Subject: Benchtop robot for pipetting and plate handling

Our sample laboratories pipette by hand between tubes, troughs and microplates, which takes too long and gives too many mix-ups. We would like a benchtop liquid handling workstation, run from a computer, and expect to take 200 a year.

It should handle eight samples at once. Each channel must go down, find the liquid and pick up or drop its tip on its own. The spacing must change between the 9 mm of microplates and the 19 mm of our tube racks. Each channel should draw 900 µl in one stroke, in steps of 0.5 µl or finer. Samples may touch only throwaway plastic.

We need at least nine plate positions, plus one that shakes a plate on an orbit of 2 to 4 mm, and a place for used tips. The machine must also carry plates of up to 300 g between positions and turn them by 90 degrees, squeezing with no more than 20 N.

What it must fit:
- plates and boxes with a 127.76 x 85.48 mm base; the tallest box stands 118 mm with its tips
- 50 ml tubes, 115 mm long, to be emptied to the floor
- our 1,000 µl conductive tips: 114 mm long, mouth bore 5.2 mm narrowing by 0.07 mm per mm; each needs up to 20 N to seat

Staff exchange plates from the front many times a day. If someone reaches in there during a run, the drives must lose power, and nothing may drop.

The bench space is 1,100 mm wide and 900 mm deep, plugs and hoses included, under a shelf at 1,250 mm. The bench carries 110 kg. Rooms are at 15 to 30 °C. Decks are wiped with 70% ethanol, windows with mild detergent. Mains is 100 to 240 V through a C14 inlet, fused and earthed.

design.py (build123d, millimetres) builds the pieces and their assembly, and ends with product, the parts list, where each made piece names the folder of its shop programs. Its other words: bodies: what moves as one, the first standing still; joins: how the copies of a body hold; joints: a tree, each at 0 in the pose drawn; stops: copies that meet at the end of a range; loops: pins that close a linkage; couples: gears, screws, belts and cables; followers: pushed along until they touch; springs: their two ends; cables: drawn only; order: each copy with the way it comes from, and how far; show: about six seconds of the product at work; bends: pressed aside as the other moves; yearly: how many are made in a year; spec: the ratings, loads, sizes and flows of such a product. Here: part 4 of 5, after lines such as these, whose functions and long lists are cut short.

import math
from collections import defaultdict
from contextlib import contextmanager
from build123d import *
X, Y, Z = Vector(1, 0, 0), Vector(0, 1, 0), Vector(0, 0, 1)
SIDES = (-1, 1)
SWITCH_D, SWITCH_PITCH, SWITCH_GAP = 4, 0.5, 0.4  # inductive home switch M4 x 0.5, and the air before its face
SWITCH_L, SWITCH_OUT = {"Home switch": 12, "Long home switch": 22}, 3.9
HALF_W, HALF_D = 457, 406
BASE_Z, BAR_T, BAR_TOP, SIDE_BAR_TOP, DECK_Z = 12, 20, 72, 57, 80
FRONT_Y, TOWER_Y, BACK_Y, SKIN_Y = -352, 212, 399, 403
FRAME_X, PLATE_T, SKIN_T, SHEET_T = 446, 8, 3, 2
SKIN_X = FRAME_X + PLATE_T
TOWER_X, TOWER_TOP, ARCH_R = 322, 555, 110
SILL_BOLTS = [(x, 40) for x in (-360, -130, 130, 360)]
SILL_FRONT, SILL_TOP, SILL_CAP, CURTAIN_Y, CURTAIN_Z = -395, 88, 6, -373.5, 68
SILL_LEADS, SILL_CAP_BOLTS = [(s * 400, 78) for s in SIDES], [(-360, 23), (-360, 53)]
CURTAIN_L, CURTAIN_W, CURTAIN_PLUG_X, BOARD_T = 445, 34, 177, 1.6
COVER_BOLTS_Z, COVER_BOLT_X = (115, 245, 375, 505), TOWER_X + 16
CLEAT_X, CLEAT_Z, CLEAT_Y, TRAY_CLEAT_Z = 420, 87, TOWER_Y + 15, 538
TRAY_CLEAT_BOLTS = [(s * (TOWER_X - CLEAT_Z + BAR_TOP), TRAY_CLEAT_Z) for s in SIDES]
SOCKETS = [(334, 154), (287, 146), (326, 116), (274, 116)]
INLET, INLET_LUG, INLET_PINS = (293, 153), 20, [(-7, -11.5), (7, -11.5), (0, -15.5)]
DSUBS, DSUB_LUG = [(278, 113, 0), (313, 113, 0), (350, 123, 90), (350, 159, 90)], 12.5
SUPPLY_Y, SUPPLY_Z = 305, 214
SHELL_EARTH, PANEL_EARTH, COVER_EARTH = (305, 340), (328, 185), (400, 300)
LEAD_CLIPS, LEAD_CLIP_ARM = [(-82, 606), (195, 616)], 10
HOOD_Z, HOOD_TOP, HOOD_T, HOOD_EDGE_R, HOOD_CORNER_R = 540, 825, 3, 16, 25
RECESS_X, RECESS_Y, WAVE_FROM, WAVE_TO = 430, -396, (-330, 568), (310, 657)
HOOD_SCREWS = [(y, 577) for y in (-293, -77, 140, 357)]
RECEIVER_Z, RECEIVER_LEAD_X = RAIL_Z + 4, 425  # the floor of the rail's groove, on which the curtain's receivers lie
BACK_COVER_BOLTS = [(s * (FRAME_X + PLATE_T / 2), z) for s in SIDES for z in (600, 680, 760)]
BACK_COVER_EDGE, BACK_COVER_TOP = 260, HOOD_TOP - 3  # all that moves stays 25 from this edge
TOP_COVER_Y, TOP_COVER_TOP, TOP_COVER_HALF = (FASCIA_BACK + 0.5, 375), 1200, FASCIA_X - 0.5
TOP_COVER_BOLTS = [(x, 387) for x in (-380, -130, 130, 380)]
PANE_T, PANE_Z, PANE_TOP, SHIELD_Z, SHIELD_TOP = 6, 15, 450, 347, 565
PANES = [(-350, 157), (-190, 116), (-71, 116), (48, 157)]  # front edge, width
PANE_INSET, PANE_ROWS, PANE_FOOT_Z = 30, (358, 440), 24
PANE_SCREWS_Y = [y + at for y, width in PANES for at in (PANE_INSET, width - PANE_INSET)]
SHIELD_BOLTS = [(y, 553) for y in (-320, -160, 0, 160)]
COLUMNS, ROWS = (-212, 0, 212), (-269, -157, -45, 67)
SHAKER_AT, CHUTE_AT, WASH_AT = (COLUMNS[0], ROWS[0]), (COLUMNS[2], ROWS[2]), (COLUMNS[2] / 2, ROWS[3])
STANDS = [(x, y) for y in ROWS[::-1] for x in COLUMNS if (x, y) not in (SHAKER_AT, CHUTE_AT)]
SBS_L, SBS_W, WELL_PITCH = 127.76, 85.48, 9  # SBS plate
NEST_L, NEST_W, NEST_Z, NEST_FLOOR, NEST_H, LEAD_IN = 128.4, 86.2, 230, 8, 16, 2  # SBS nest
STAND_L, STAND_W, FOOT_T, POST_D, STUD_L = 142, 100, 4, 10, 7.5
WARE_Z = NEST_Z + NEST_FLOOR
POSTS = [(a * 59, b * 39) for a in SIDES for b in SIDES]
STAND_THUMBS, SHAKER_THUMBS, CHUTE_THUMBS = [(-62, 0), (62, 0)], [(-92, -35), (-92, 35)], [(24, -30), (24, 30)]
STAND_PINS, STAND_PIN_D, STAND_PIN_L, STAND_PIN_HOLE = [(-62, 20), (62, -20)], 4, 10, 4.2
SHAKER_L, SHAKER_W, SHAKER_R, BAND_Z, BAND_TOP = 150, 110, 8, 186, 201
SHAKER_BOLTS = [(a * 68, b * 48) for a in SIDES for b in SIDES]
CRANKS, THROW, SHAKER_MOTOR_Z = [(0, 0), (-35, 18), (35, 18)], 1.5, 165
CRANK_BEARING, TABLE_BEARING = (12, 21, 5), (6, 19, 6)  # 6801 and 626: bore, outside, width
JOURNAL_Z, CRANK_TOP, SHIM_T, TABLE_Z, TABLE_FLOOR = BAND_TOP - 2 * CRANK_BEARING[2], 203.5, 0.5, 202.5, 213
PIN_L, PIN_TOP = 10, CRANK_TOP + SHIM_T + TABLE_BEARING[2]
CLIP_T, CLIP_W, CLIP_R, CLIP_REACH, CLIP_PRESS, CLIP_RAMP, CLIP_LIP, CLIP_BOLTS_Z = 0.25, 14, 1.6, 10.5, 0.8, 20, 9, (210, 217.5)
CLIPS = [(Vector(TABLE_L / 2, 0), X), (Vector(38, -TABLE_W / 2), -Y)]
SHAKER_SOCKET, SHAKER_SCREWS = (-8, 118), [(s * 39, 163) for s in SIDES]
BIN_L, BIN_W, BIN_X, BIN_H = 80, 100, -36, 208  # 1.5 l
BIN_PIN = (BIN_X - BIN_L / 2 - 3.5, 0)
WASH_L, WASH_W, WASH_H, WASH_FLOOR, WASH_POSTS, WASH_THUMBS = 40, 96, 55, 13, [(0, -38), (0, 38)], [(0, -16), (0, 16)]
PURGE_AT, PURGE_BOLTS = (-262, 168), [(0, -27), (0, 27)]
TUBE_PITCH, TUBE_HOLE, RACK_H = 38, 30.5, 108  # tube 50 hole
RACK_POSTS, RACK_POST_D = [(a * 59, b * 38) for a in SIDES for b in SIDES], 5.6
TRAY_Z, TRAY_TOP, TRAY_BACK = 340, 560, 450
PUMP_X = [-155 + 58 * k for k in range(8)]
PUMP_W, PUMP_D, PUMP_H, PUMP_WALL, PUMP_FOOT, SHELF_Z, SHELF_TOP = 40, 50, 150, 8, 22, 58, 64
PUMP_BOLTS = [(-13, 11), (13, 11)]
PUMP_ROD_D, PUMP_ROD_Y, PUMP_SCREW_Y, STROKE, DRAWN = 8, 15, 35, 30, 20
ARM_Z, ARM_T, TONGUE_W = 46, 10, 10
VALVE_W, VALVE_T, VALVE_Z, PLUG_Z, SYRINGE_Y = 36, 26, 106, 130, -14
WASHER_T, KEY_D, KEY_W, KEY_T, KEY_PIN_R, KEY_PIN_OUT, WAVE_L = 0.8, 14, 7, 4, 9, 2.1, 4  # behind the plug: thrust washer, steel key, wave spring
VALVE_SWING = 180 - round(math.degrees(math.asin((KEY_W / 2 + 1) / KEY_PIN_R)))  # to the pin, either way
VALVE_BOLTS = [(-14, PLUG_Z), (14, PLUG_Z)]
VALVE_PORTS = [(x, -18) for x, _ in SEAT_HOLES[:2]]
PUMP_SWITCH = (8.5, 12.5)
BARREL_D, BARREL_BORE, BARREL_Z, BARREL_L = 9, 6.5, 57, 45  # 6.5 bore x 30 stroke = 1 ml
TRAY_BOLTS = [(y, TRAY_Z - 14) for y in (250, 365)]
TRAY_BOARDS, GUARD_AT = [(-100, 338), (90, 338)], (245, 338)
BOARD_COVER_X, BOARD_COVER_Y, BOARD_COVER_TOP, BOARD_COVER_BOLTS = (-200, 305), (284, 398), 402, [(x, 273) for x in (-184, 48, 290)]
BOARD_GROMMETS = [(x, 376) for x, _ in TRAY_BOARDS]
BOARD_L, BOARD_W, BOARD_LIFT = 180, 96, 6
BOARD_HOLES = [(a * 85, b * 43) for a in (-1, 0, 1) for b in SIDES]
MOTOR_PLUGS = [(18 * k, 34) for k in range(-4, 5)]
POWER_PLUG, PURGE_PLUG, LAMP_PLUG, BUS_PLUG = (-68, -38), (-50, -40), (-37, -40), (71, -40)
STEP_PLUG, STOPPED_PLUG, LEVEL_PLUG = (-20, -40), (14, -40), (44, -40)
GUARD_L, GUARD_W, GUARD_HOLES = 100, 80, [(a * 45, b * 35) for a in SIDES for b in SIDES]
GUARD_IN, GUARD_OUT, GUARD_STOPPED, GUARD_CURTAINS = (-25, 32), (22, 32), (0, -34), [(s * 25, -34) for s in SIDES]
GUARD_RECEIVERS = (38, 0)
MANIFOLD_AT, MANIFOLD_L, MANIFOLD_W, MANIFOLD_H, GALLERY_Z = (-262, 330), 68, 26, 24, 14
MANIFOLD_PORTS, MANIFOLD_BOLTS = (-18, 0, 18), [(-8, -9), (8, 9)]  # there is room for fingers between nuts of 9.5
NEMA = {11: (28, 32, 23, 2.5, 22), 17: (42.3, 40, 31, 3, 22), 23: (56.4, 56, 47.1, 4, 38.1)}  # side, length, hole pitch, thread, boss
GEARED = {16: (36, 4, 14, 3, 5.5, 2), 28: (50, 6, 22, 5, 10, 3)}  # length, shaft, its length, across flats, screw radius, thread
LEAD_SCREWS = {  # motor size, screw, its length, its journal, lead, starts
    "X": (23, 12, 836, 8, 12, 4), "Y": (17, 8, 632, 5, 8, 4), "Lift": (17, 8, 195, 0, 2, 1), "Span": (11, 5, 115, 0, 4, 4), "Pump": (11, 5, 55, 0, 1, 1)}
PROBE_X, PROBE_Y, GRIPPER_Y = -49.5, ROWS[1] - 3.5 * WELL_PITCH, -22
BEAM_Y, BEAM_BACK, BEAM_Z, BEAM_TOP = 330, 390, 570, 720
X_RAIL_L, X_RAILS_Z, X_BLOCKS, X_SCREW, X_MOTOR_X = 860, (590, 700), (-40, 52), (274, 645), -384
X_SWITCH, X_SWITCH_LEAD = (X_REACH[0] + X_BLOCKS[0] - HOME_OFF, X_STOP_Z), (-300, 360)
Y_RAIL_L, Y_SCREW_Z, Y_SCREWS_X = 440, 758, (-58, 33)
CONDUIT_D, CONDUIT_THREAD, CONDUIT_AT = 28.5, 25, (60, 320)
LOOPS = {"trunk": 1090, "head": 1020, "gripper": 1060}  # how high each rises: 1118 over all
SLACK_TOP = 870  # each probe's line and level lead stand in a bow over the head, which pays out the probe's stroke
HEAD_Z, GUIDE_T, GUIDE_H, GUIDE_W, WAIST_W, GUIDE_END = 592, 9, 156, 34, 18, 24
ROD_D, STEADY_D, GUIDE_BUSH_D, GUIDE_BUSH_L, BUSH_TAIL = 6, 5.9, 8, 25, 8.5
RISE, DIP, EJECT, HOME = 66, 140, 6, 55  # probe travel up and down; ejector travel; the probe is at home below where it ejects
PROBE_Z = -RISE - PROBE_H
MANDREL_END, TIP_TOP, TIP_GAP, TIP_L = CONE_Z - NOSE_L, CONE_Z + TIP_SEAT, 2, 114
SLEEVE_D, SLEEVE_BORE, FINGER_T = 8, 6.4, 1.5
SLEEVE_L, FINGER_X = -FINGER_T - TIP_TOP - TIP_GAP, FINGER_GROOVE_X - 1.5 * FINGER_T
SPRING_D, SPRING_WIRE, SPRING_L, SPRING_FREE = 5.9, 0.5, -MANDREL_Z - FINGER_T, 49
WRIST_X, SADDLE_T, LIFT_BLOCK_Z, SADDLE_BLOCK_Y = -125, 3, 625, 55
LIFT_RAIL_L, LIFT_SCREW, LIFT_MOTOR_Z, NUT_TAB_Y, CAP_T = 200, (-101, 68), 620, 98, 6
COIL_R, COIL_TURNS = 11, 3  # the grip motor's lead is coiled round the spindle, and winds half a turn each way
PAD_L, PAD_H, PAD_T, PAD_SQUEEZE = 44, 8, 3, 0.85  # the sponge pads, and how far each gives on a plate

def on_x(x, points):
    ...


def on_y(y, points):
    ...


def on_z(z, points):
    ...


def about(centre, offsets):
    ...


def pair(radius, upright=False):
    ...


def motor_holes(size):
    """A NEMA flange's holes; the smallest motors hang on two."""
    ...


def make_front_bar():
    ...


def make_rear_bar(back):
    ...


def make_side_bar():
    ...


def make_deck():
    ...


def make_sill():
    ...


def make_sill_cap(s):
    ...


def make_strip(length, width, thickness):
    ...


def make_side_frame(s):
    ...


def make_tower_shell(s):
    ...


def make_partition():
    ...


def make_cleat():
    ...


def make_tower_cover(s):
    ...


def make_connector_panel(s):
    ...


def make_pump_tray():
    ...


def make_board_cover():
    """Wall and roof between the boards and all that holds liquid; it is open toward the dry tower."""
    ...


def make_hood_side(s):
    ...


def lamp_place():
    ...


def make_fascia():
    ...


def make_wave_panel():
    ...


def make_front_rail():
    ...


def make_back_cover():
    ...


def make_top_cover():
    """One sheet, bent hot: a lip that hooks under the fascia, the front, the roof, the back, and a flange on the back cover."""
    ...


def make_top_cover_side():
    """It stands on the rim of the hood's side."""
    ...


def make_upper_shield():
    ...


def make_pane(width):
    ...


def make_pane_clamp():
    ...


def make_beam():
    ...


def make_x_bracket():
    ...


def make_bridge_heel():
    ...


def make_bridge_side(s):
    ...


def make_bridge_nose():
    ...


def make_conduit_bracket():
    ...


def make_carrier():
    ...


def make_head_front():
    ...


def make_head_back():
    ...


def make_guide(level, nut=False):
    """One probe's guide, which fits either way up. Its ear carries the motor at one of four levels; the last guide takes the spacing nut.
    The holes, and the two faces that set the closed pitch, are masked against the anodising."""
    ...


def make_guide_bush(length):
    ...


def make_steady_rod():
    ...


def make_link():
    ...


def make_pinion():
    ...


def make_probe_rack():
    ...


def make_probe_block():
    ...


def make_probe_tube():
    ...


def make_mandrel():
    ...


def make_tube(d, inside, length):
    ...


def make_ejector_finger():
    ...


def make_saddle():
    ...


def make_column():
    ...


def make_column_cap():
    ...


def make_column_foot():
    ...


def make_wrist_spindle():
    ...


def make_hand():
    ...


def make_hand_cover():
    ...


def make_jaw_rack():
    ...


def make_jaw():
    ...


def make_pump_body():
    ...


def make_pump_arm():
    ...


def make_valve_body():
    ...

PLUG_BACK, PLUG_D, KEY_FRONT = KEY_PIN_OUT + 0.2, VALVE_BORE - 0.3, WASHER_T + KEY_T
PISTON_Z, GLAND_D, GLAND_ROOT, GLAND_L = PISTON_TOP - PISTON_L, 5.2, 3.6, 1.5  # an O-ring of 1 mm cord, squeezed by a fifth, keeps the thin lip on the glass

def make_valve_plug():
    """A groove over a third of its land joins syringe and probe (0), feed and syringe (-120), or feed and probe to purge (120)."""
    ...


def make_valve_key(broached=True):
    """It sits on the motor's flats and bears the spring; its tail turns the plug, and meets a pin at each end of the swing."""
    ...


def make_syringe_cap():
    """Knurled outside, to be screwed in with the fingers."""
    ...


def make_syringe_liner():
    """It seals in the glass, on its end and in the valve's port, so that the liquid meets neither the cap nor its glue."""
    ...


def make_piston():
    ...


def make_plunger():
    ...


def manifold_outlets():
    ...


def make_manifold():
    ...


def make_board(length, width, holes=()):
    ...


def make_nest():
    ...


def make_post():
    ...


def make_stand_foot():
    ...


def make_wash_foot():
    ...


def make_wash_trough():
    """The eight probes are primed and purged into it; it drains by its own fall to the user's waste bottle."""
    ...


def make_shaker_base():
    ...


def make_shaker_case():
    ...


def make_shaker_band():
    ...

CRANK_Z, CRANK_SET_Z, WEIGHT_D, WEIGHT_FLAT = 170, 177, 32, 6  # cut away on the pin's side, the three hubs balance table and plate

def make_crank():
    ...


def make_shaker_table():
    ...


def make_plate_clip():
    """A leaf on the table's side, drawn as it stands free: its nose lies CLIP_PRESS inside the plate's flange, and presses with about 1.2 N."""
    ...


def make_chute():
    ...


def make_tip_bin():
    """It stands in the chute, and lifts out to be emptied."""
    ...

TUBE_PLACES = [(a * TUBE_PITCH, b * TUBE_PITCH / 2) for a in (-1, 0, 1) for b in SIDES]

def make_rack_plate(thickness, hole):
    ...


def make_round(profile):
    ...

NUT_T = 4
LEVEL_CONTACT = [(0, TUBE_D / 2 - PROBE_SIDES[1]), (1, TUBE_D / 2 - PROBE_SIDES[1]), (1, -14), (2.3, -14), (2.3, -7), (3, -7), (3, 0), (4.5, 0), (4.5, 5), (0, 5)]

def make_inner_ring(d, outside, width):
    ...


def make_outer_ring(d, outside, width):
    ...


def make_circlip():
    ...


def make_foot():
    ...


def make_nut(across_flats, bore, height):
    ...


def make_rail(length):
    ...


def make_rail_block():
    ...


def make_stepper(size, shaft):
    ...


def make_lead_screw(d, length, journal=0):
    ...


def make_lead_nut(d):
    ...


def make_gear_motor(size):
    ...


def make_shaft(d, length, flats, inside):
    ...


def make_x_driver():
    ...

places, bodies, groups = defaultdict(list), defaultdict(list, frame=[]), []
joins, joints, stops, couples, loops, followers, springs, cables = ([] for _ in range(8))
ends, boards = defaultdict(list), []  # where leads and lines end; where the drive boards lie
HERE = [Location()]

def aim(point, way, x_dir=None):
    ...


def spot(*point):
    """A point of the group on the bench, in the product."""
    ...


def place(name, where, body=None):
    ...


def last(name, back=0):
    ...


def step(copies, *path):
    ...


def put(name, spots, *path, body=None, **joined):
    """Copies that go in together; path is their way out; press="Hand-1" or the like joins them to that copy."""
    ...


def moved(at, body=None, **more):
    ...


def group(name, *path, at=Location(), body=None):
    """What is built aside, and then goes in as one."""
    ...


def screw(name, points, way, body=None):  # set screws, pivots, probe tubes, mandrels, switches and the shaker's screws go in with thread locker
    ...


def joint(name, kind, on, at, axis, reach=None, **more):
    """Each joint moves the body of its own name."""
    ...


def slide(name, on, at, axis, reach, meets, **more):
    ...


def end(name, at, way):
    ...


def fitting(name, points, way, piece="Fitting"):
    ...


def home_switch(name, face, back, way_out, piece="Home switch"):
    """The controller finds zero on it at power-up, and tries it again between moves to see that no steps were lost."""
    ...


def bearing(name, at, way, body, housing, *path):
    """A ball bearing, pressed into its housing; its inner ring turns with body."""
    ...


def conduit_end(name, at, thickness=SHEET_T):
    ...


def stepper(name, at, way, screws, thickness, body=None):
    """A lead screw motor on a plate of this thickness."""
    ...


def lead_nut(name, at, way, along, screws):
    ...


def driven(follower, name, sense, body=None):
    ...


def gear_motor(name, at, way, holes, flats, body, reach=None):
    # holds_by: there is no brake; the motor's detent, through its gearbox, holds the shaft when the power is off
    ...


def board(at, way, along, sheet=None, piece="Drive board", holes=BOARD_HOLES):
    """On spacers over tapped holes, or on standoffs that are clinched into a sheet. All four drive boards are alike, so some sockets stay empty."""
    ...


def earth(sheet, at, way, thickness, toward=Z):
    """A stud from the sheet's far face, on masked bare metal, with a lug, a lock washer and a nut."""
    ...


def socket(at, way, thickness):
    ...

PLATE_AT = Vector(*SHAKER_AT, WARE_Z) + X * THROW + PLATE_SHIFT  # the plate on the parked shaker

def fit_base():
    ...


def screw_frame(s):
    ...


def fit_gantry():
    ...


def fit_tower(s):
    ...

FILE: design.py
def fit_pump(n):
    arm, plug, down = f"plunger {n}", f"valve {n}", Pos(0, 0, -DRAWN)
    body = put("Pump body", HERE, Y * -20)
    with group(f"arm {n}", Y * 60, at=down, body=arm):
        put("Pump arm", HERE, Z * 20)
        bush = put("Arm bush", [Pos(0, PUMP_ROD_Y, SHELF_Z - 20)], Z * 24, press=last("Pump arm"))
        lead_nut("Pump", Vector(0, PUMP_SCREW_Y, ARM_Z), -Z, X, "Cap screw M2.5x8")
    put("Pump rod", [Pos(0, PUMP_ROD_Y, SHELF_TOP - 60)], Z * 64, press=body)
    stepper("Pump", Vector(0, PUMP_SCREW_Y, SHELF_TOP), -Z, "Sunk screw M2.5x10", SHELF_TOP - SHELF_Z, f"pump screw {n}")
    home_switch("Pump", Vector(*PUMP_SWITCH, ARM_Z + ARM_T + SWITCH_GAP), Z, Z)
    slide(arm, "frame", Vector(0, PUMP_ROD_Y, ARM_Z), Z, (DRAWN - STROKE, DRAWN), [(bush, body)] * 2)
    driven(arm, "Pump", -1, f"pump screw {n}")
    gear_motor("Valve", Vector(0, PUMP_WALL, PLUG_Z), -Y, X, X, plug, (-VALVE_SWING, VALVE_SWING))
    pin = put("Dowel 2x8", [aim((0, -KEY_PIN_OUT, PLUG_Z - KEY_PIN_R), Y)], Y * -8, press=body)
    screw("Sunk screw M2x12", on_y(0, about((0, PLUG_Z), pair(GEARED[16][4]))), -Y)
    put("Thrust washer", [aim((0, 0, PLUG_Z), -Y)], Y * -8, body=plug)
    with group(f"valve {n}", Y * -40):
        put("Valve body", HERE, Y * -20)
        put("Valve plug", [aim((0, 0, PLUG_Z), -Y, X)], Y * 32, body=plug)
        put("Valve spring", [aim((0, -KEY_FRONT, PLUG_Z), -Y)], Y * 12, body=plug)
        key = put("Valve key", [aim((0, -WASHER_T, PLUG_Z), -Y, X)], Y * 6, body=plug)
        stops.extend({"joint": plug, "at": s * VALVE_SWING, "between": [key, pin]} for s in SIDES)
        with group(f"syringe {n}", Z * -20, at=Pos(0, SYRINGE_Y)):
            cap = put("Syringe cap", HERE, Z * 20)
            liner = put("Syringe liner", HERE, Z * -20)
            put("Barrel", [Pos(0, 0, BARREL_Z)], Z * -12, glue=cap, press=liner)
            with group(arm, Z * -30, at=down, body=arm):
                put("Plunger", HERE, Z * -20)
                put("Piston O-ring", [Pos(0, 0, PISTON_Z + GLAND_L / 2)], Z * 10)
                put("Piston", HERE, Z * 10)
    screw("Cap screw M3x30", on_y(-VALVE_T, VALVE_BOLTS), -Y)
    screw("Thumbscrew M3x16", [Vector(0, SYRINGE_Y, ARM_Z - DRAWN)], -Z, arm)


def fit_tray():
    floor, wall = TRAY_Z + SHEET_T, TOWER_Y + SHEET_T
    put("Pump tray", HERE, Z * -20)
    put("Grommet", [Pos(-290, 255, TRAY_Z)], Z * 10)
    for n, x in enumerate(PUMP_X, 1):
        with group(f"pump {n}", Y * 40, Z * 240, at=Pos(x, wall, floor)):
            fit_pump(n)
        screw("Button screw M4x8", on_z(TRAY_Z, about((x, wall), PUMP_BOLTS)), -Z)
        fitting("valve line", on_z(floor + PUMP_H, about((x, wall), VALVE_PORTS)), Z)
    with group("manifold", Z * 240, at=Pos(*MANIFOLD_AT, floor)):
        put("Manifold", HERE, Z * 20)
        fitting("feed line", [Z * MANIFOLD_H], Z, "Feed fitting")
        for at, way in manifold_outlets():
            fitting("manifold line", [at], way)
    screw("Pan screw M3x10", on_z(TRAY_Z, about(MANIFOLD_AT, MANIFOLD_BOLTS)), -Z)
    for x, y in TRAY_BOARDS:
        board(Vector(x, y, floor), Z, X, "Pump tray-1")
    board(Vector(*GUARD_AT, floor), Z, X, "Pump tray-1", "Guard board", GUARD_HOLES)
    with group("board cover", Z * 240):
        cover = put("Board cover", HERE, Z * 20)
        put("Clinch nut", [Pos(p) for p in on_z(floor + SHEET_T, BOARD_COVER_BOLTS)], Z * 8, press=cover)
        put("Large grommet", [aim(p, Y) for p in on_y(BOARD_COVER_Y[0], BOARD_GROMMETS)], Y * 10)
    screw("Button screw M4x8", on_z(TRAY_Z, BOARD_COVER_BOLTS), -Z)
    put("Cleat", [aim((s * TOWER_X, 0, TRAY_CLEAT_Z), -s * X, s * Z) * Pos(0, 0, -BAR_TOP) for s in SIDES], Y * 30)  # they tie the top of the pump wall to the towers
    screw("Button screw M4x6", on_y(TOWER_Y, TRAY_CLEAT_BOLTS), -Y)


def stand_pins(foot):
    """Two dowels drop into holes of the deck, so that any stand fits any place, and comes back within 0.1 of where it was taught."""
    put("Dowel 4x10", [aim(p, -Z) for p in on_z(DECK_Z + FOOT_T, STAND_PINS)], Z * -12, press=foot)


def fit_shaker():
    band = put("Shaker band", HERE, Z * 20)
    for n, (x, y) in enumerate(CRANKS, 1):
        rings = [bearing("Crank", Vector(x, y, JOURNAL_Z + k * CRANK_BEARING[2]), Z, f"crank {n}", band, Z * 12) for k in (0, 1)]
        crank = put("Crank", [Pos(x, y)], Z * -20, body=f"crank {n}")
        joins.extend([ring, crank, "press"] for ring in rings)
        put("Circlip", [Pos(x, y, BAND_TOP)], Z * 6, body=f"crank {n}", snap=crank)
        put("Shim", [Pos(x + THROW, y, CRANK_TOP)], Z * 6, body=f"crank {n}")
        joint(f"crank {n}", "hinge", "frame", Vector(x, y, BAND_Z), Z)
    put("Spacer 21", [Pos(x, y, SHAKER_MOTOR_Z) for x, y in motor_holes(17)], Z * -10)
    step([place("Shaker motor", Pos(0, 0, SHAKER_MOTOR_Z)), place("Shaker shaft", Pos(0, 0, SHAKER_MOTOR_Z), "crank 1")], Z * -30)
    end("Shaker", Z * (SHAKER_MOTOR_Z - NEMA[17][1]), -Z)
    screw("Sunk screw M3x40", on_z(BAND_TOP, motor_holes(17)), Z)
    screw("Set screw M3x4", [Vector(WEIGHT_FLAT, 0, CRANK_SET_Z)], X, "crank 1")
    with group("shaker case", Z * -80):
        put("Shaker case", HERE, Z * 20)
        socket(Vector(-SHAKER_L / 2, *SHAKER_SOCKET), -X, 3)
        screw("Button screw M4x5", on_x(-SHAKER_L / 2, SHAKER_SCREWS), -X)
        stand_pins(put("Shaker base", HERE, Z * -20))
        screw("Sunk screw M4x12", on_z(DECK_Z, SHAKER_BOLTS), -Z)
    screw("Sunk screw M4x25", on_z(BAND_TOP, SHAKER_BOLTS), Z)
    with group("shaker table", Z * 20, at=Pos(THROW, 0), body="table"):
        table = put("Shaker table", HERE, Z * -20)
        for n, at in enumerate(on_z(PIN_TOP, CRANKS), 1):
            bearing("Table", at, -Z, f"crank {n}", table, Z * -10)
        put("Nest", [Pos(0, 0, NEST_Z)], Z * 20)
        screw("Cap screw M5x25", on_z(TABLE_Z + 10, POSTS), -Z)
        for at, way in CLIPS:
            put("Plate clip", [aim(at, Z, way)], way * 20)
            screw("Button screw M3x6", [at + way * CLIP_T + Z * z for z in CLIP_BOLTS_Z], way)
    for n, (x, y) in enumerate(CRANKS, 1):
        put("Crank pin", [Pos(x + THROW, y, PIN_TOP - PIN_L)], Z * 50, body=f"crank {n}")
    screw("Thumbscrew M4x10", on_z(DECK_Z + FOOT_T, SHAKER_THUMBS), Z)
    joint("table", "hinge", "crank 1", Vector(THROW, 0, BAND_TOP), Z)
    loops.extend({"between": ["table", f"crank {n}"], "at": spot(x + THROW, y, BAND_TOP), "axis": [0, 0, 1]} for n, (x, y) in enumerate(CRANKS[1:], 2))


def fit_stand():
    put("Nest", [Pos(0, 0, NEST_Z)], Z * 20)
    put("Post", [Pos(x, y, DECK_Z + FOOT_T) for x, y in POSTS], Z * -10)
    stand_pins(put("Stand foot", [Pos(0, 0, DECK_Z)], Z * -10))
    screw("Sunk screw M4x12", on_z(DECK_Z, POSTS), -Z)
    screw("Thumbscrew M4x10", on_z(DECK_Z + FOOT_T, STAND_THUMBS), Z)


def fit_chute():
    put("Chute", HERE, Z * 20)
    screw("Thumbscrew M4x10", on_z(DECK_Z + SHEET_T, CHUTE_THUMBS), Z)


def fit_wash_station():
    put("Wash trough", [Pos(0, 0, NEST_Z)], Z * 20)
    put("Drain barb", [aim(Z * NEST_Z, -Z)], Z * -14)
    end("Drain", Z * (NEST_Z - 14), -Z)
    put("Post", [Pos(x, y, DECK_Z + FOOT_T) for x, y in WASH_POSTS], Z * -10)
    put("Wash foot", [Pos(0, 0, DECK_Z)], Z * -10)
    screw("Sunk screw M4x12", on_z(DECK_Z, WASH_POSTS), -Z)
    screw("Thumbscrew M4x10", on_z(DECK_Z + FOOT_T, WASH_THUMBS), Z)


def fit_deck():
    put("Purge pump", [Pos(*PURGE_AT, DECK_Z)], Z * 15, Y * -620)
    screw("Cap screw M4x8", on_z(DECK_Z + 3, about(PURGE_AT, PURGE_BOLTS)), Z)
    for n, at in enumerate([WASH_AT] + [(x, y) for y in ROWS[::-1] for x in COLUMNS]):
        with group(f"place {n}", Z * 15, Y * -620, at=Pos(*at)):
            {SHAKER_AT: fit_shaker, CHUTE_AT: fit_chute, WASH_AT: fit_wash_station}.get(at, fit_stand)()
    with moved(Pos(*CHUTE_AT)):
        put("Dowel 6x30", [Pos(*BIN_PIN, BAR_TOP)], Z * 12, press="Deck-1")  # it keeps the bin in the chute
        with group("tip bin", Z * (BIN_H + 4), X * 150, Y * -620, at=Pos(BIN_X, 0, DECK_Z), body="bin"):
            floor = put("Bin floor", HERE, Z * -20)
            put("Tip bin", [Pos(0, 0, SHEET_T)], Z * 20, weld=floor)
            joint("bin", "slide", "frame", Vector(), Z, (0, BIN_H + 4), loose=True)


def fit_covers():
    for s in SIDES:
        hand = "Left" if s < 0 else "Right"
        put("Upper shield", [Pos(s * (FRAME_X - PANE_T / 2) - PANE_T / 2, 0)], X * -s * 4, Z * -30, Y * -600)
        screw("Button screw M4x12", on_x(s * (FRAME_X - PANE_T), SHIELD_BOLTS), -s * X)
        for y, width in PANES:
            put(f"Pane {width}", [Pos(s * (FRAME_X + PANE_T / 2) - PANE_T / 2, y)], X * s * 30)
        screw("Button screw M3x12", on_x(s * (FRAME_X + PANE_T), [(y, z) for y in PANE_SCREWS_Y for z in PANE_ROWS]), s * X)
        put("Pane clamp", [Pos(s * (SKIN_X - SHEET_T / 2) - SHEET_T / 2, 0)], X * s * 20)
        screw("Button screw M4x16", on_x(s * SKIN_X, [(y, PANE_FOOT_Z) for y in PANE_SCREWS_Y]), s * X)
        with group(f"{hand} cover", Y * 14, X * s * 160):
            cover = put(f"{hand} tower cover", HERE, X * s * 20)
            if s > 0:
                earth(cover, *on_y(HALF_D, [COVER_EARTH]), -Y, SKIN_T)
        screw("Button screw M4x8", on_y(HALF_D, [(s * COVER_BOLT_X, z) for z in COVER_BOLTS_Z]), Y)
    put("Receiver board", [aim((s * (CURTAIN_L + 0.5) / 2, CURTAIN_Y, RECEIVER_Z), -Z, s * X) for s in SIDES], Z * -10, glue="Front rail-1")
    put("Hood window", [Pos(0, (RECESS_Y + HOOD_T - 342) / 2, HOOD_Z)], Z * -10, glue="Front rail-1")  # black to the eye and clear to infrared, as in the sill
    with group("back cover", Y * 200):
        put("Back cover", HERE, Y * 20)
        conduit_end("trunk", Vector(*CONDUIT_AT, BACK_COVER_TOP))
        put("Clinch nut", [aim(p, -Z) for p in on_z(BACK_COVER_TOP - SHEET_T, TOP_COVER_BOLTS)], Z * -8, press="Back cover-1")
    screw("Button screw M4x10", on_y(SKIN_Y + SHEET_T, BACK_COVER_BOLTS), Y)
    with group("hood", Y * -900):  # it is bonded into one, and slides off to the front once the top cover is off and its eight screws are out
        fascia = put("Fascia", HERE, Y * 40)
        put("Wave panel", HERE, Y * -20, glue=fascia)
        put("Status lamp", [Location(lamp_place())], lamp_place().z_dir * 10, glue=fascia)
        for s, hand in zip(SIDES, ("Left", "Right")):
            put(f"{hand} hood side", HERE, X * s * 30, glue=fascia)
    for s in SIDES:
        screw("Sunk screw M3x10", on_x(s * HALF_W, HOOD_SCREWS), s * X)
    with group("top cover", Y * 8, Z * 420):  # back from under the fascia, and up
        cover = put("Top cover", HERE, Z * 20)
        for s in SIDES:
            put("Top cover side", [Pos(s * (TOP_COVER_HALF + SKIN_T / 2) - SKIN_T / 2, 0)], X * s * 20, glue=cover)
    screw("Button screw M4x8", on_z(BACK_COVER_TOP + SKIN_T, TOP_COVER_BOLTS), Z)
    with group("sill", Y * -60):
        sill = put("Sill", HERE, Y * 20)
        put("Cable bush 8", [aim(p, -Y) for p in on_y(FRONT_Y, SILL_LEADS)], Y * 10, press=sill)
        for s in SIDES:
            put("Curtain board", [aim((s * (CURTAIN_L + 0.5) / 2, CURTAIN_Y, CURTAIN_Z), Z, s * X)], X * s * 460)
            put("Left sill cap" if s < 0 else "Sill cap", HERE, X * s * 20)
            screw("Sunk screw M3x12", on_x(s * (FRAME_X + SILL_CAP), SILL_CAP_BOLTS), s * X)
        put("Sill window", [Pos(0, CURTAIN_Y, SILL_TOP - SKIN_T)], Z * 10, glue=sill)
    screw("Cap screw M4x25", on_y(FRONT_Y + BAR_T, SILL_BOLTS), Y)
    put("Cable plug", [aim((-FRAME_X, *SOCKETS[0]), -X), aim((SHAKER_AT[0] - SHAKER_L / 2, SHAKER_AT[1] + SHAKER_SOCKET[0], SHAKER_SOCKET[1]), -X)], X * -12)


def nest_at(column, row):
    behind_shaker = (COLUMNS[column], ROWS[row]) in STANDS[-2:]
    return f"Nest-{STANDS.index((COLUMNS[column], ROWS[row])) + 1 + behind_shaker}"


def fit_labware():
    def at(column, row):
        return Pos(COLUMNS[column], ROWS[row], WARE_Z)

    way_out = Z * 8.4, Y * -420
    with group("tube rack", *way_out, at=at(0, 2)):
        base = put("Rack base", HERE, Z * -20, rests=nest_at(0, 2))
        put("Rack post", [Pos(x, y) for x, y in RACK_POSTS], Z * 20, press=base)
        plate = put("Rack plate", [Pos(0, 0, RACK_H - 6)], Z * 20)
        joins.extend([plate, last("Rack post", back), "press"] for back in range(len(RACK_POSTS)))
        for x, y in TUBE_PLACES:
            put("Reagent tube", [Pos(x, y, TUBE_SEAT)], Z * 110, rests=base)
    put("Deep-well plate", [at(1, 1)], *way_out, rests=nest_at(1, 1))
    for ware, filling, column, row, height in (("Small tube rack", "Tube inserts", 0, 1, 27), ("Tall tip box", "White tips", 2, 1, 107), ("Low tip box", "Black tips", 2, 0, 50)):
        with group(ware, *way_out, at=at(column, row)):
            box = put(ware, HERE, Z * -20, rests=nest_at(column, row))
            put(filling, [Pos(0, 0, height)], Z * 20, rests=box)
    put("Microplate", [at(1, 0)], *way_out, rests=nest_at(1, 0))
    put("Microplate", [Pos(PLATE_AT)], Z * 16, Y * -420, body="table", rests="Nest-9")
    for n in range(8, 0, -1):
        top = Vector(PROBE_X, PROBE_Y + (n - 1) * WELL_PITCH, HEAD_Z + PROBE_Z + TIP_TOP)
        tip = put("Tip", [Pos(top)], Z * -12, body=f"tip {n}")
        slide(f"tip {n}", f"probe {n}", top, -Z, (0, EJECT - TIP_GAP), [(tip, f"Mandrel-{n}"), None], holds_by=[tip, f"Mandrel-{n}"])
        followers.append({"joint": f"tip {n}", "between": [tip, f"Ejector sleeve-{n}"], "toward": -1})


def cable(d, finish, start, *rest):
    """From one end, through places on the frame or (body, place), to the other end."""
    stations = start + [p if isinstance(p[0], str) else ("frame", p) for p in rest[:-1]] + rest[-1][::-1]
    points = [Vector(*p) for _, p in stations]
    ways = [(b - a).normalized() for a, b in zip(points[:1] + points[:-1], points[1:] + points[-1:])]
    cables.append({"d": d, "finish": finish, "through": [[body, [round(c, 1) for c in p], [round(c, 2) for c in way]] for (body, _), p, way in zip(stations, points, ways)]})


def terminal(at, way):
    return [("frame", tuple(Vector(at) + way * t)) for t in (0, 8)]


def plug(n, at):
    body, where = boards[n]
    return [(body, tuple((where * Pos(*at, BOARD_LIFT + BOARD_T + h)).position)) for h in (0, 16)]


def arch(name, top):
    """Through a conduit: from under its first fitting to under its second. The trunk runs from the bridge to the frame, the others away from the bridge."""
    start, stop = ends[f"{name} conduit"]
    a, b = Vector(*start[0][1]), Vector(*stop[0][1])
    crest = [(body, tuple(Vector(p.X, p.Y, top))) for body, p in ((start[0][0], a + (b - a) * 0.2), (stop[0][0], a + (b - a) * 0.8))]
    return [*start, *crest, *stop[::-1]]


def on_bridge(*points, body="bridge"):
    return [(body, (PROBE_X + x, y, z)) for x, y, z in points]


def up_head(k):
    """Between the probe motors and the carrier, and round the back of the conduit's bracket."""
    return on_bridge((39, PROBE_Y + 48 + 2 * k, 735), (41, PROBE_Y + 48 + 2 * k, 770), (60, PROBE_Y + 50, 772), body="head")


def slack_bow(k):
    """From a probe, up between the motors and the carrier, over in a free bow, and down to the conduit's bracket."""
    y = PROBE_Y + 48 + 2 * k
    return on_bridge((41, y + 50, 735), (42, y + 45, SLACK_TOP), (42, y + 5, SLACK_TOP), (42, y, 790), (60, PROBE_Y + 50, 772), body="head")


def over_head(k, x):
    """Along the guides, and across behind the racks."""
    return on_bridge((x, PROBE_Y + 112 + 3 * k, 715), (10, PROBE_Y + 150, 780), (60, PROBE_Y + 60, 772), body="head")


def behind_beam():
    """From the trunk's end on the frame, down to the pump tray."""
    return [(CONDUIT_AT[0], y, z) for y, z in ((350, 780), (392, 755), (396, 725), (396, 690), (396, 600), (396, 568), (380, 545))]




def lay_conduits():
    for name, top in LOOPS.items():
        stations = arch(name, top)
        cable(CONDUIT_D, "black plastic", stations[1:3], *stations[3:5], stations[6:4:-1])


def lay_lines():
    """FEP tube: from the user's bottle behind the machine through the purge pump to the manifold, on to each valve, and from there to its probe. A hose drains the wash trough."""
    suction, pressure = [terminal((PURGE_AT[0] + 56, PURGE_AT[1] + s * 9, DECK_Z + 30), X) for s in SIDES]
    cable(3.2, "clear", suction, (-175, 180, 104), (-170, 240, 88), terminal((-170, BACK_Y, BAR_TOP + 1.6), -Y))
    cable(3.2, "clear", pressure, (-215, 215, 170), (-290, 255, 300), (-290, 255, 355), (-285, 280, 400), (-266, 320, 400), ends["feed line"][0])
    x, y = WASH_AT
    cable(14, "clear", ends["Drain"][0], (x, y, 170), (x + 20, y + 20, 125), (x + 22, y + 70, 92), (x + 22, 250, 87), terminal((x + 22, BACK_Y, BAR_TOP + 7), -Y))
    to_head = *behind_beam()[::-1], *arch("trunk", LOOPS["trunk"])[::-1], *arch("head", LOOPS["head"])
    for k, x in enumerate(PUMP_X):
        (_, mouth), (_, out) = inlet = ends["manifold line"][k]
        cable(1.6, "clear", inlet, tuple(Vector(*out) * 3 - Vector(*mouth) * 2 + Z * 30), (-215, 262, 520), (x - 10, 250, 560), (x - 6, 213, 568), (x - 6, 198, 545), ends["valve line"][2 * k])
        beside = slack_bow(k)[::-1] + on_bridge((39, PROBE_Y + 4 * k, 560), body="head")
        cable(1.6, "clear", ends["valve line"][2 * k + 1], (x + 6, 198, 545), (x + 6, 213, 568), (x, 300, 550), *to_head, *beside, ends["probe line"][k])


def lay_motor_leads():
    """A motor's lead and that of its home switch share one plug."""
    lead, head, gripper = "black rubber", *(arch(name, LOOPS[name])[::-1] for name in ("head", "gripper"))
    to_board = [*head, *on_bridge((68, 165, 750))]
    for k in range(8):
        n, grommet = 2 + k // 4, [(BOARD_GROMMETS[k // 4][0], BOARD_COVER_Y[0] + y, BOARD_GROMMETS[0][1]) for y in (-10, 12)]
        for d, name, at in ((3.5, "Pump", 0), (2, "Pump switch", 0), (3.5, "Valve", 1)):
            (_, (x, _, z)), _ = start = ends[name][k]
            cable(d, lead, start, (x + 20, 268, z + 6), *grommet, plug(n, MOTOR_PLUGS[2 * (k % 4) + at]))
        cable(3.5, lead, ends["Probe"][k], *over_head(k, -30 if k > 3 else 38), *to_board, plug(0, MOTOR_PLUGS[k]))
        side = on_bridge((39 if k > 3 else -30, PROBE_Y + 9 * k, 690), body="head") + (up_head(k) if k > 3 else over_head(k, -30))
        cable(2, lead, ends["Probe switch"][k], *side, *to_board, plug(0, MOTOR_PLUGS[k]))
        beside = on_bridge((41, PROBE_Y + 4 * k + 2, 560), body="head") + slack_bow(k)
        cable(1.6, lead, ends["Level"][k], *beside, *to_board, plug(0, LEVEL_PLUG))  # a thin screened lead
    for d, name in ((3.5, "Span"), (2, "Span switch")):
        cable(d, lead, ends[name][0], *on_bridge((14, PROBE_Y + 216, 700), (14, PROBE_Y + 180, 780), (60, PROBE_Y + 60, 772), body="head"), *to_board, plug(0, MOTOR_PLUGS[8]))
    to_board = on_bridge((-60, 212, 772), (-30, 250, 770), (50, 250, 745))
    coil = [("wrist" if k < 4 else "lift", (PROBE_X + WRIST_X - COIL_R * math.sin(k * math.pi / 2), GRIPPER_Y + COIL_R * math.cos(k * math.pi / 2), 429 + k)) for k in range(4 * COIL_TURNS + 1)]
    column = on_bridge((WRIST_X, GRIPPER_Y + 24, 452), (WRIST_X, GRIPPER_Y + 24, 520), body="lift")
    for d, name, via, at in ((3.5, "Wrist", [], 2), (3, "Grip", coil + column, 3), (2, "Lift switch", [], 4)):
        cable(d, lead, ends[name][0], *via, *gripper, *to_board, plug(1, MOTOR_PLUGS[at]))
    cable(3.5, lead, ends["Lift"][0], *on_bridge((-125, GRIPPER_Y + 100, 600), (-125, GRIPPER_Y + 110, 800), body="gripper"), *gripper[2:-2], *to_board, plug(1, MOTOR_PLUGS[4]))
    for k, via in enumerate(([(96, 126, 640), (96, 132, 745), (68, 124, 748)], [(-20, 172, 652), (50, 172, 652)])):
        cable(3.5, lead, ends["Y"][k], *on_bridge((0, 340, 795), (50, 250, 790)), plug(1, MOTOR_PLUGS[k]))
        cable(2, lead, ends["Y switch"][k], *on_bridge(*via), plug(1, MOTOR_PLUGS[k]))
    cable(3.5, lead, ends["Shaker"][0], ends["Socket"][4])


def lay_leads():
    lead = "black rubber"
    left, right = ([(s * x, SUPPLY_Y, 380) for x in (345, 305)] for s in SIDES)
    under = [(-290, 255, z) for z in (300, 360)]
    dry = [(-230, 268, 385), *((BOARD_GROMMETS[0][0], BOARD_COVER_Y[0] + y, BOARD_GROMMETS[0][1]) for y in (-10, 12))]  # into the board cover
    driver = [terminal((-TOWER_X - SHEET_T - 20, SUPPLY_Y + y, SUPPLY_Z + 50), Z) for y in (-25, 0, 25)]  # motor, power, step
    cable(5, lead, ends["X"][0], (-442, 274, 600), (-390, 290, 480), driver[0])
    cable(3.5, lead, driver[2], *left, *dry, plug(2, STEP_PLUG))
    cable(2, lead, ends["X switch"][0], *((*X_SWITCH_LEAD, BEAM_Z + z) for z in (18, -12)), *dry, plug(2, MOTOR_PLUGS[8]))
    shaker = terminal((SHAKER_AT[0] - SHAKER_L / 2 - 46, SHAKER_AT[1] + SHAKER_SOCKET[0], SHAKER_SOCKET[1]), -X)
    cable(5, lead, shaker, (-365, -230, 90), (-345, 120, 84), (-312, 235, 150), *under, *dry, plug(3, MOTOR_PLUGS[8]))
    cable(3.5, lead, terminal((PURGE_AT[0] - 46, PURGE_AT[1], DECK_Z + 30), -X), (-312, 235, 170), *under, *dry, plug(2, PURGE_PLUG))
    lamp = terminal(lamp_place().origin - lamp_place().z_dir * 4, -lamp_place().z_dir)
    clips = [(FRAME_X - 3.2, y + dy, z - LEAD_CLIP_ARM) for y, z in LEAD_CLIPS for dy in (-8, 8)]
    behind = [*clips[:2], (443, 60, 592), *clips[2:], (438, 240, 575), (345, 270, 570), (300, 290, 540), (300, 300, 450), (311, 320, 385)]
    lower, upper = [[(x, y, z + s) for x, y, z in behind] for s in SIDES]  # each clip holds both leads
    cable(1.8, lead, lamp, (420, -360, 640), (440, -290, 595), *lower, plug(3, LAMP_PLUG))
    solder = RECEIVER_Z - BOARD_T - 0.9
    cable(1.8, lead, terminal((RECEIVER_LEAD_X, CURTAIN_Y + 11.5, solder), Y), (RECEIVER_LEAD_X, -347, 544.5), (432, -320, 565), (440, -290, 597), *upper, plug(4, GUARD_RECEIVERS))
    cable(1.8, lead, terminal((-12, CURTAIN_Y, solder), X), terminal((12, CURTAIN_Y, solder), -X))  # from one receiver board to the other
    for s, at in zip(SIDES, GUARD_CURTAINS):
        start = terminal((s * (CURTAIN_L / 2 + CURTAIN_PLUG_X), CURTAIN_Y, CURTAIN_Z + BOARD_T), Z)
        cable(3.5, lead, start, (s * 400, FRONT_Y, 78), (s * 405, -325, 78), (s * 410, -270, 64), (s * 410, 0, 64), (s * 405, 150, 66), (s * 360, 195, 80), (s * 312, 205, 95), (-285, 250, 200), *under, *dry, plug(4, at))
    cable(3.5, lead, plug(4, GUARD_STOPPED), plug(3, STOPPED_PLUG))
    data = [terminal((FRAME_X - 8, y, z), -X) for y, z, _ in DSUBS]
    for sockets, via, n in ((ends["Socket"][:4], ((-390, 305, 260), *left, *dry), 2), (data, ((410, 350, 200), (390, 340, 340), *right), 3)):  # the bus runs from socket to socket
        for a, b in zip(sockets, sockets[1:]):
            cable(3.5, lead, a, b)
        cable(3.5, lead, sockets[-1], *via, plug(n, BUS_PLUG))
    supply = [terminal((TOWER_X + SHEET_T + 14, SUPPLY_Y + y, SUPPLY_Z + 99), X) for y in (-40, -30, -20, 20, 30)]  # L, N, earth, plus, minus
    tabs = [terminal((FRAME_X - 32, INLET[0] - y, INLET[1] + x), -X) for x, y in INLET_PINS]
    panel, shell, cover = ends["Earth"]
    bonds = [(a, "green", b) for a, b in ((tabs[2], panel), (panel, shell), (shell, supply[2]), (shell, cover))]
    for start, finish, stop in ((tabs[0], "brown", supply[0]), (tabs[1], "blue", supply[1]), *bonds):  # insulated receptacles on the inlet's tabs
        cable(2.5, f"{finish} plastic", start, stop)
    for start, finish, dx in ((supply[3], "red plastic", 2.5), (supply[4], "black plastic", -2.5)):
        cable(2.5, finish, start, *right, plug(4, (GUARD_IN[0] + dx, GUARD_IN[1])))
    up = *dry[:0:-1], (-90, 262, 480), (0, 330, 540), *behind_beam()[::-1], *arch("trunk", LOOPS["trunk"])[::-1], *on_bridge((68, 205, 750))
    cable(6, lead, plug(4, GUARD_OUT), plug(3, POWER_PLUG))  # three cores: 24 V for the logic, 24 V for the motors through the guard's relays, and return
    cable(6, lead, plug(2, POWER_PLUG), *dry[::-1], *left[::-1], driver[1])
    for d, at in ((6, POWER_PLUG), (4, BUS_PLUG)):
        for a, via, b in ((3, (), 2), (2, up, 1), (1, (), 0)):
            cable(d, lead, plug(a, at), *via, plug(b, at))


def turns(moves):
    """The turns of the motors that give these moves."""
    drives = {c["follows"]: (c["drive"], c["ratio"]) for c in couples}
    return {drives.get(name, [name])[0]: round(to / drives.get(name, (0, 1))[1], 3) for name, to in moves.items()}


TUBE_SEAT = 12 - 15 * (20 - 5) / (28 - 5)  # the tube's cone rests in a hole of 20

fit_base()
with group("gantry", X * 30, Z * 600):
    fit_gantry()
screw_frame(-1)
with group("right frame", X * 30):
    put("Right frame", HERE, X * -20)
    put("Bush 8", [aim((FRAME_X, *X_SCREW), X)], X * 12, press="Right frame-1")
    put("Lead clip", [aim(p - Z * LEAD_CLIP_ARM, -X, Z) for p in on_x(FRAME_X, LEAD_CLIPS)], X * -10)
    screw("Button screw M4x8", on_x(FRAME_X - 2.4, LEAD_CLIPS), -X)
screw_frame(1)
for side in SIDES:
    fit_tower(side)
with group("pump tray", Y * 260):
    fit_tray()
for side in SIDES:
    screw("Button screw M4x8", on_x(side * (TOWER_X - SHEET_T), TRAY_BOLTS), -side * X)
    screw("Cap screw M4x12", on_x(side * (TOWER_X - 4), [(CLEAT_Y, TRAY_CLEAT_Z)]), -side * X)
fit_deck()
fit_covers()
fit_labware()
lay_conduits()
lay_lines()
lay_motor_leads()
lay_leads()
named = {j["name"]: j for j in joints}
for couple in couples:  # a motor turns as far as its slide goes
    follower, motor = named[couple["follows"]], named[couple["drive"]]
    motor.update(range=sorted(round(end / couple["ratio"], 3) for end in follower["range"]), after=turns(follower.pop("after", {})))
named["jaw 1"]["after"] = named["jaw 2"]["after"] = named["grip pinion"]["after"]
named["Lift screw"]["holds_by"] = ["Lift nut-1", "Lift screw-1"]


def copies(name, piece):
    return [where * piece for where in places[name]]


if __name__ == "__main__":
    assembly = Compound(children=[
        *copies("Front bar", make_front_bar()),  # Front bar
        *copies("Side bar", make_side_bar()),  # Side bar
        *copies("Rear bar", make_rear_bar(0)),  # Rear bar
        *copies("Back bar", make_rear_bar(1)),  # Back bar
        *copies("Deck", make_deck()),  # Deck
        *copies("Sill", make_sill()),  # Sill
        *copies("Sill cap", make_sill_cap(1)),  # Sill cap
        *copies("Left sill cap", make_sill_cap(-1)),  # Left sill cap
        *copies("Sill window", make_strip(2 * FRAME_X, CURTAIN_W + 0.6, SKIN_T)),  # Sill window
        *copies("Curtain board", make_board(CURTAIN_L, CURTAIN_W)),  # Curtain board
        *copies("Receiver board", make_board(CURTAIN_L, CURTAIN_W)),  # Receiver board
        *copies("Left frame", make_side_frame(-1)),  # Left frame
        *copies("Right frame", make_side_frame(1)),  # Right frame
        *copies("Left tower shell", make_tower_shell(-1)),  # Left tower shell
        *copies("Right tower shell", make_tower_shell(1)),  # Right tower shell
        *copies("Partition", make_partition()),  # Partition
        *copies("Cleat", make_cleat()),  # Cleat
        *copies("Left tower cover", make_tower_cover(-1)),  # Left tower cover
        *copies("Right tower cover", make_tower_cover(1)),  # Right tower cover
        *copies("Left connector panel", make_connector_panel(-1)),  # Left connector panel
        *copies("Right connector panel", make_connector_panel(1)),  # Right connector panel

        *copies("Pump tray", make_pump_tray()),  # Pump tray
        *copies("Board cover", make_board_cover()),  # Board cover
        *copies("Left hood side", make_hood_side(-1)),  # Left hood side
        *copies("Right hood side", make_hood_side(1)),  # Right hood side
        *copies("Fascia", make_fascia()),  # Fascia
        *copies("Wave panel", make_wave_panel()),  # Wave panel
        *copies("Front rail", make_front_rail()),  # Front rail
        *copies("Hood window", make_strip(876, 51, SHEET_T)),  # Hood window
        *copies("Back cover", make_back_cover()),  # Back cover
        *copies("Top cover", make_top_cover()),  # Top cover
        *copies("Top cover side", make_top_cover_side()),  # Top cover side
        *copies("Upper shield", make_upper_shield()),  # Upper shield
        *copies("Pane 157", make_pane(157)),  # Pane 157
        *copies("Pane 116", make_pane(116)),  # Pane 116
        *copies("Pane clamp", make_pane_clamp()),  # Pane clamp
        *copies("Beam", make_beam()),  # Beam
        *copies("X bracket", make_x_bracket()),  # X bracket
        *copies("Bridge heel", make_bridge_heel()),  # Bridge heel
        *copies("Left bridge side", make_bridge_side(-1)),  # Left bridge side
        *copies("Right bridge side", make_bridge_side(1)),  # Right bridge side
        *copies("Bridge nose", make_bridge_nose()),  # Bridge nose
        *copies("Conduit bracket", make_conduit_bracket()),  # Conduit bracket
        *copies("Drive board", make_board(BOARD_L, BOARD_W, BOARD_HOLES)),  # Drive board
        *copies("Guard board", make_board(GUARD_L, GUARD_W, GUARD_HOLES)),  # Guard board
        *copies("Carrier", make_carrier()),  # Carrier
        *copies("Head front", make_head_front()),  # Head front
        *copies("Head back", make_head_back()),  # Head back
        *copies("Guide A", make_guide(0)),  # Guide A
        *copies("Guide B", make_guide(1)),  # Guide B
        *copies("Guide C", make_guide(2)),  # Guide C
        *copies("Guide D", make_guide(3)),  # Guide D
        *copies("Last guide", make_guide(3, nut=True)),  # Last guide
        *copies("Guide bush", make_guide_bush(GUIDE_BUSH_L)),  # Guide bush
        *copies("Middle bush", make_guide_bush(GUIDE_T)),  # Middle bush
        *copies("Steady rod", make_steady_rod()),  # Steady rod
        *copies("Link", make_link()),  # Link
        *copies("Pinion", make_pinion()),  # Pinion
        *copies("Probe rack", make_probe_rack()),  # Probe rack
        *copies("Probe block", make_probe_block()),  # Probe block
        *copies("Probe tube", make_probe_tube()),  # Probe tube
        *copies("Mandrel", make_mandrel()),  # Mandrel
        *copies("Ejector finger", make_ejector_finger()),  # Ejector finger
        *copies("Ejector sleeve", make_tube(SLEEVE_D, SLEEVE_BORE, SLEEVE_L)),  # Ejector sleeve
        *copies("Ejector spring", make_tube(SPRING_D, SPRING_D - 2 * SPRING_WIRE, SPRING_L)),  # Ejector spring
        *copies("Saddle", make_saddle()),  # Saddle
        *copies("Column", make_column()),  # Column
        *copies("Column cap", make_column_cap()),  # Column cap
        *copies("Column foot", make_column_foot()),  # Column foot
        *copies("Wrist spindle", make_wrist_spindle()),  # Wrist spindle
        *copies("Hand", make_hand()),  # Hand
        *copies("Hand cover", make_hand_cover()),  # Hand cover
        *copies("Jaw rack", make_jaw_rack()),  # Jaw rack
        *copies("Jaw", make_jaw()),  # Jaw
        *copies("Jaw pad", make_strip(PAD_L, PAD_H, PAD_T)),  # Jaw pad
        *copies("Pump body", make_pump_body()),  # Pump body
        *copies("Pump arm", make_pump_arm()),  # Pump arm
        *copies("Valve body", make_valve_body()),  # Valve body
        *copies("Valve key", make_valve_key()),  # Valve key
        *copies("Valve plug", make_valve_plug()),  # Valve plug
        *copies("Syringe cap", make_syringe_cap()),  # Syringe cap
        *copies("Syringe liner", make_syringe_liner()),  # Syringe liner
        *copies("Barrel", make_tube(BARREL_D, BARREL_BORE, BARREL_L)),  # Barrel
        *copies("Plunger", make_plunger()),  # Plunger
        *copies("Piston", make_piston()),  # Piston
        *copies("Manifold", make_manifold()),  # Manifold
        *copies("Nest", make_nest()),  # Nest
        *copies("Post", make_post()),  # Post
        *copies("Stand foot", make_stand_foot()),  # Stand foot
        *copies("Shaker base", make_shaker_base()),  # Shaker base
        *copies("Shaker case", make_shaker_case()),  # Shaker case
        *copies("Shaker band", make_shaker_band()),  # Shaker band
        *copies("Crank", make_crank()),  # Crank
        *copies("Shaker table", make_shaker_table()),  # Shaker table
        *copies("Plate clip", make_plate_clip()),  # Plate clip
        *copies("Chute", make_chute()),  # Chute
        *copies("Tip bin", make_tip_bin()),  # Tip bin
        *copies("Bin floor", make_strip(BIN_L, BIN_W, SHEET_T)),  # Bin floor
        *copies("Wash foot", make_wash_foot()),  # Wash foot
        *copies("Wash trough", make_wash_trough()),  # Wash trough
        *copies("Rack base", make_rack_plate(12, 20)),  # Rack base
        *copies("Rack plate", make_rack_plate(6, TUBE_HOLE)),  # Rack plate
        *copies("Rack post", make_tube(RACK_POST_D, 0, RACK_H)),  # Rack post
        *copies("Foot", make_foot()),  # Foot
        *copies("Foot nut", make_nut(13, 8, NUT_T)),  # Foot nut
        *copies("Rail 860", make_rail(X_RAIL_L)),  # Rail 860
        *copies("Rail 440", make_rail(Y_RAIL_L)),  # Rail 440
        *copies("Rail 200", make_rail(LIFT_RAIL_L)),  # Rail 200
        *copies("Rail block", make_rail_block()),  # Rail block
        *copies("X motor", make_stepper(*LEAD_SCREWS["X"][:2])),  # X motor
        *copies("X screw", make_lead_screw(*LEAD_SCREWS["X"][1:4])),  # X screw
        *copies("Y motor", make_stepper(*LEAD_SCREWS["Y"][:2])),  # Y motor
        *copies("Y screw", make_lead_screw(*LEAD_SCREWS["Y"][1:4])),  # Y screw
        *copies("Lift motor", make_stepper(*LEAD_SCREWS["Lift"][:2])),  # Lift motor
        *copies("Lift screw", make_lead_screw(*LEAD_SCREWS["Lift"][1:4])),  # Lift screw
        *copies("Span motor", make_stepper(*LEAD_SCREWS["Span"][:2])),  # Span motor
        *copies("Span screw", make_lead_screw(*LEAD_SCREWS["Span"][1:4])),  # Span screw
        *copies("Pump motor", make_stepper(*LEAD_SCREWS["Pump"][:2])),  # Pump motor
        *copies("Pump screw", make_lead_screw(*LEAD_SCREWS["Pump"][1:4])),  # Pump screw
        *copies("X nut", make_lead_nut(12)),  # X nut
        *copies("Y nut", make_lead_nut(8)),  # Y nut
        *copies("Lift nut", make_lead_nut(8)),  # Lift nut
        *copies("Span nut", make_lead_nut(5)),  # Span nut
        *copies("Pump nut", make_lead_nut(5)),  # Pump nut
        *copies("Probe motor", make_gear_motor(16)),  # Probe motor
        *copies("Probe shaft", make_shaft(*GEARED[16][1:4], 7.9)),  # Probe shaft
        *copies("Grip motor", make_gear_motor(16)),  # Grip motor
        *copies("Grip shaft", make_shaft(*GEARED[16][1:4], 7.9)),  # Grip shaft
        *copies("Valve motor", make_gear_motor(16)),  # Valve motor
        *copies("Valve shaft", make_shaft(*GEARED[16][1:4], 7.9)),  # Valve shaft
        *copies("Wrist motor", make_gear_motor(28)),  # Wrist motor
        *copies("Wrist shaft", make_shaft(*GEARED[28][1:4], 7.9)),  # Wrist shaft
        *copies("Shaker motor", make_stepper(17, 5)),  # Shaker motor
        *copies("Shaker shaft", make_shaft(5, 20, 4, 11.9)),  # Shaker shaft
        *copies("X driver", make_x_driver()),  # X driver
        *copies("Home switch", make_tube(SWITCH_D, 0, SWITCH_L["Home switch"])),  # Home switch
        *copies("Long home switch", make_tube(SWITCH_D, 0, SWITCH_L["Long home switch"])),  # Long home switch
        *copies("Level contact", make_round(LEVEL_CONTACT)),  # Level contact
        *copies("Crank bearing inner", make_inner_ring(*CRANK_BEARING)),  # Crank bearing inner
        *copies("Crank bearing outer", make_outer_ring(*CRANK_BEARING)),  # Crank bearing outer
        *copies("Table bearing inner", make_inner_ring(*TABLE_BEARING)),  # Table bearing inner
        *copies("Table bearing outer", make_outer_ring(*TABLE_BEARING)),  # Table bearing outer
        *copies("Circlip", make_circlip()),  # Circlip
        *copies("Shim", make_tube(12, TABLE_BEARING[0], SHIM_T)),  # Shim
        *copies("Thrust washer", make_tube(9, 4.3, WASHER_T)),  # Thrust washer
        *copies("Valve spring", make_tube(KEY_D, 9, WAVE_L)),  # Valve spring
        *copies("Bush 5", make_tube(9, 5.02, 8)),  # Bush 5
        *copies("Arm bush", make_tube(PUMP_ROD_D + 4, PUMP_ROD_D + 0.03, 20)),  # Arm bush
        *copies("Bush 8", make_tube(12, 8.02, 8)),  # Bush 8
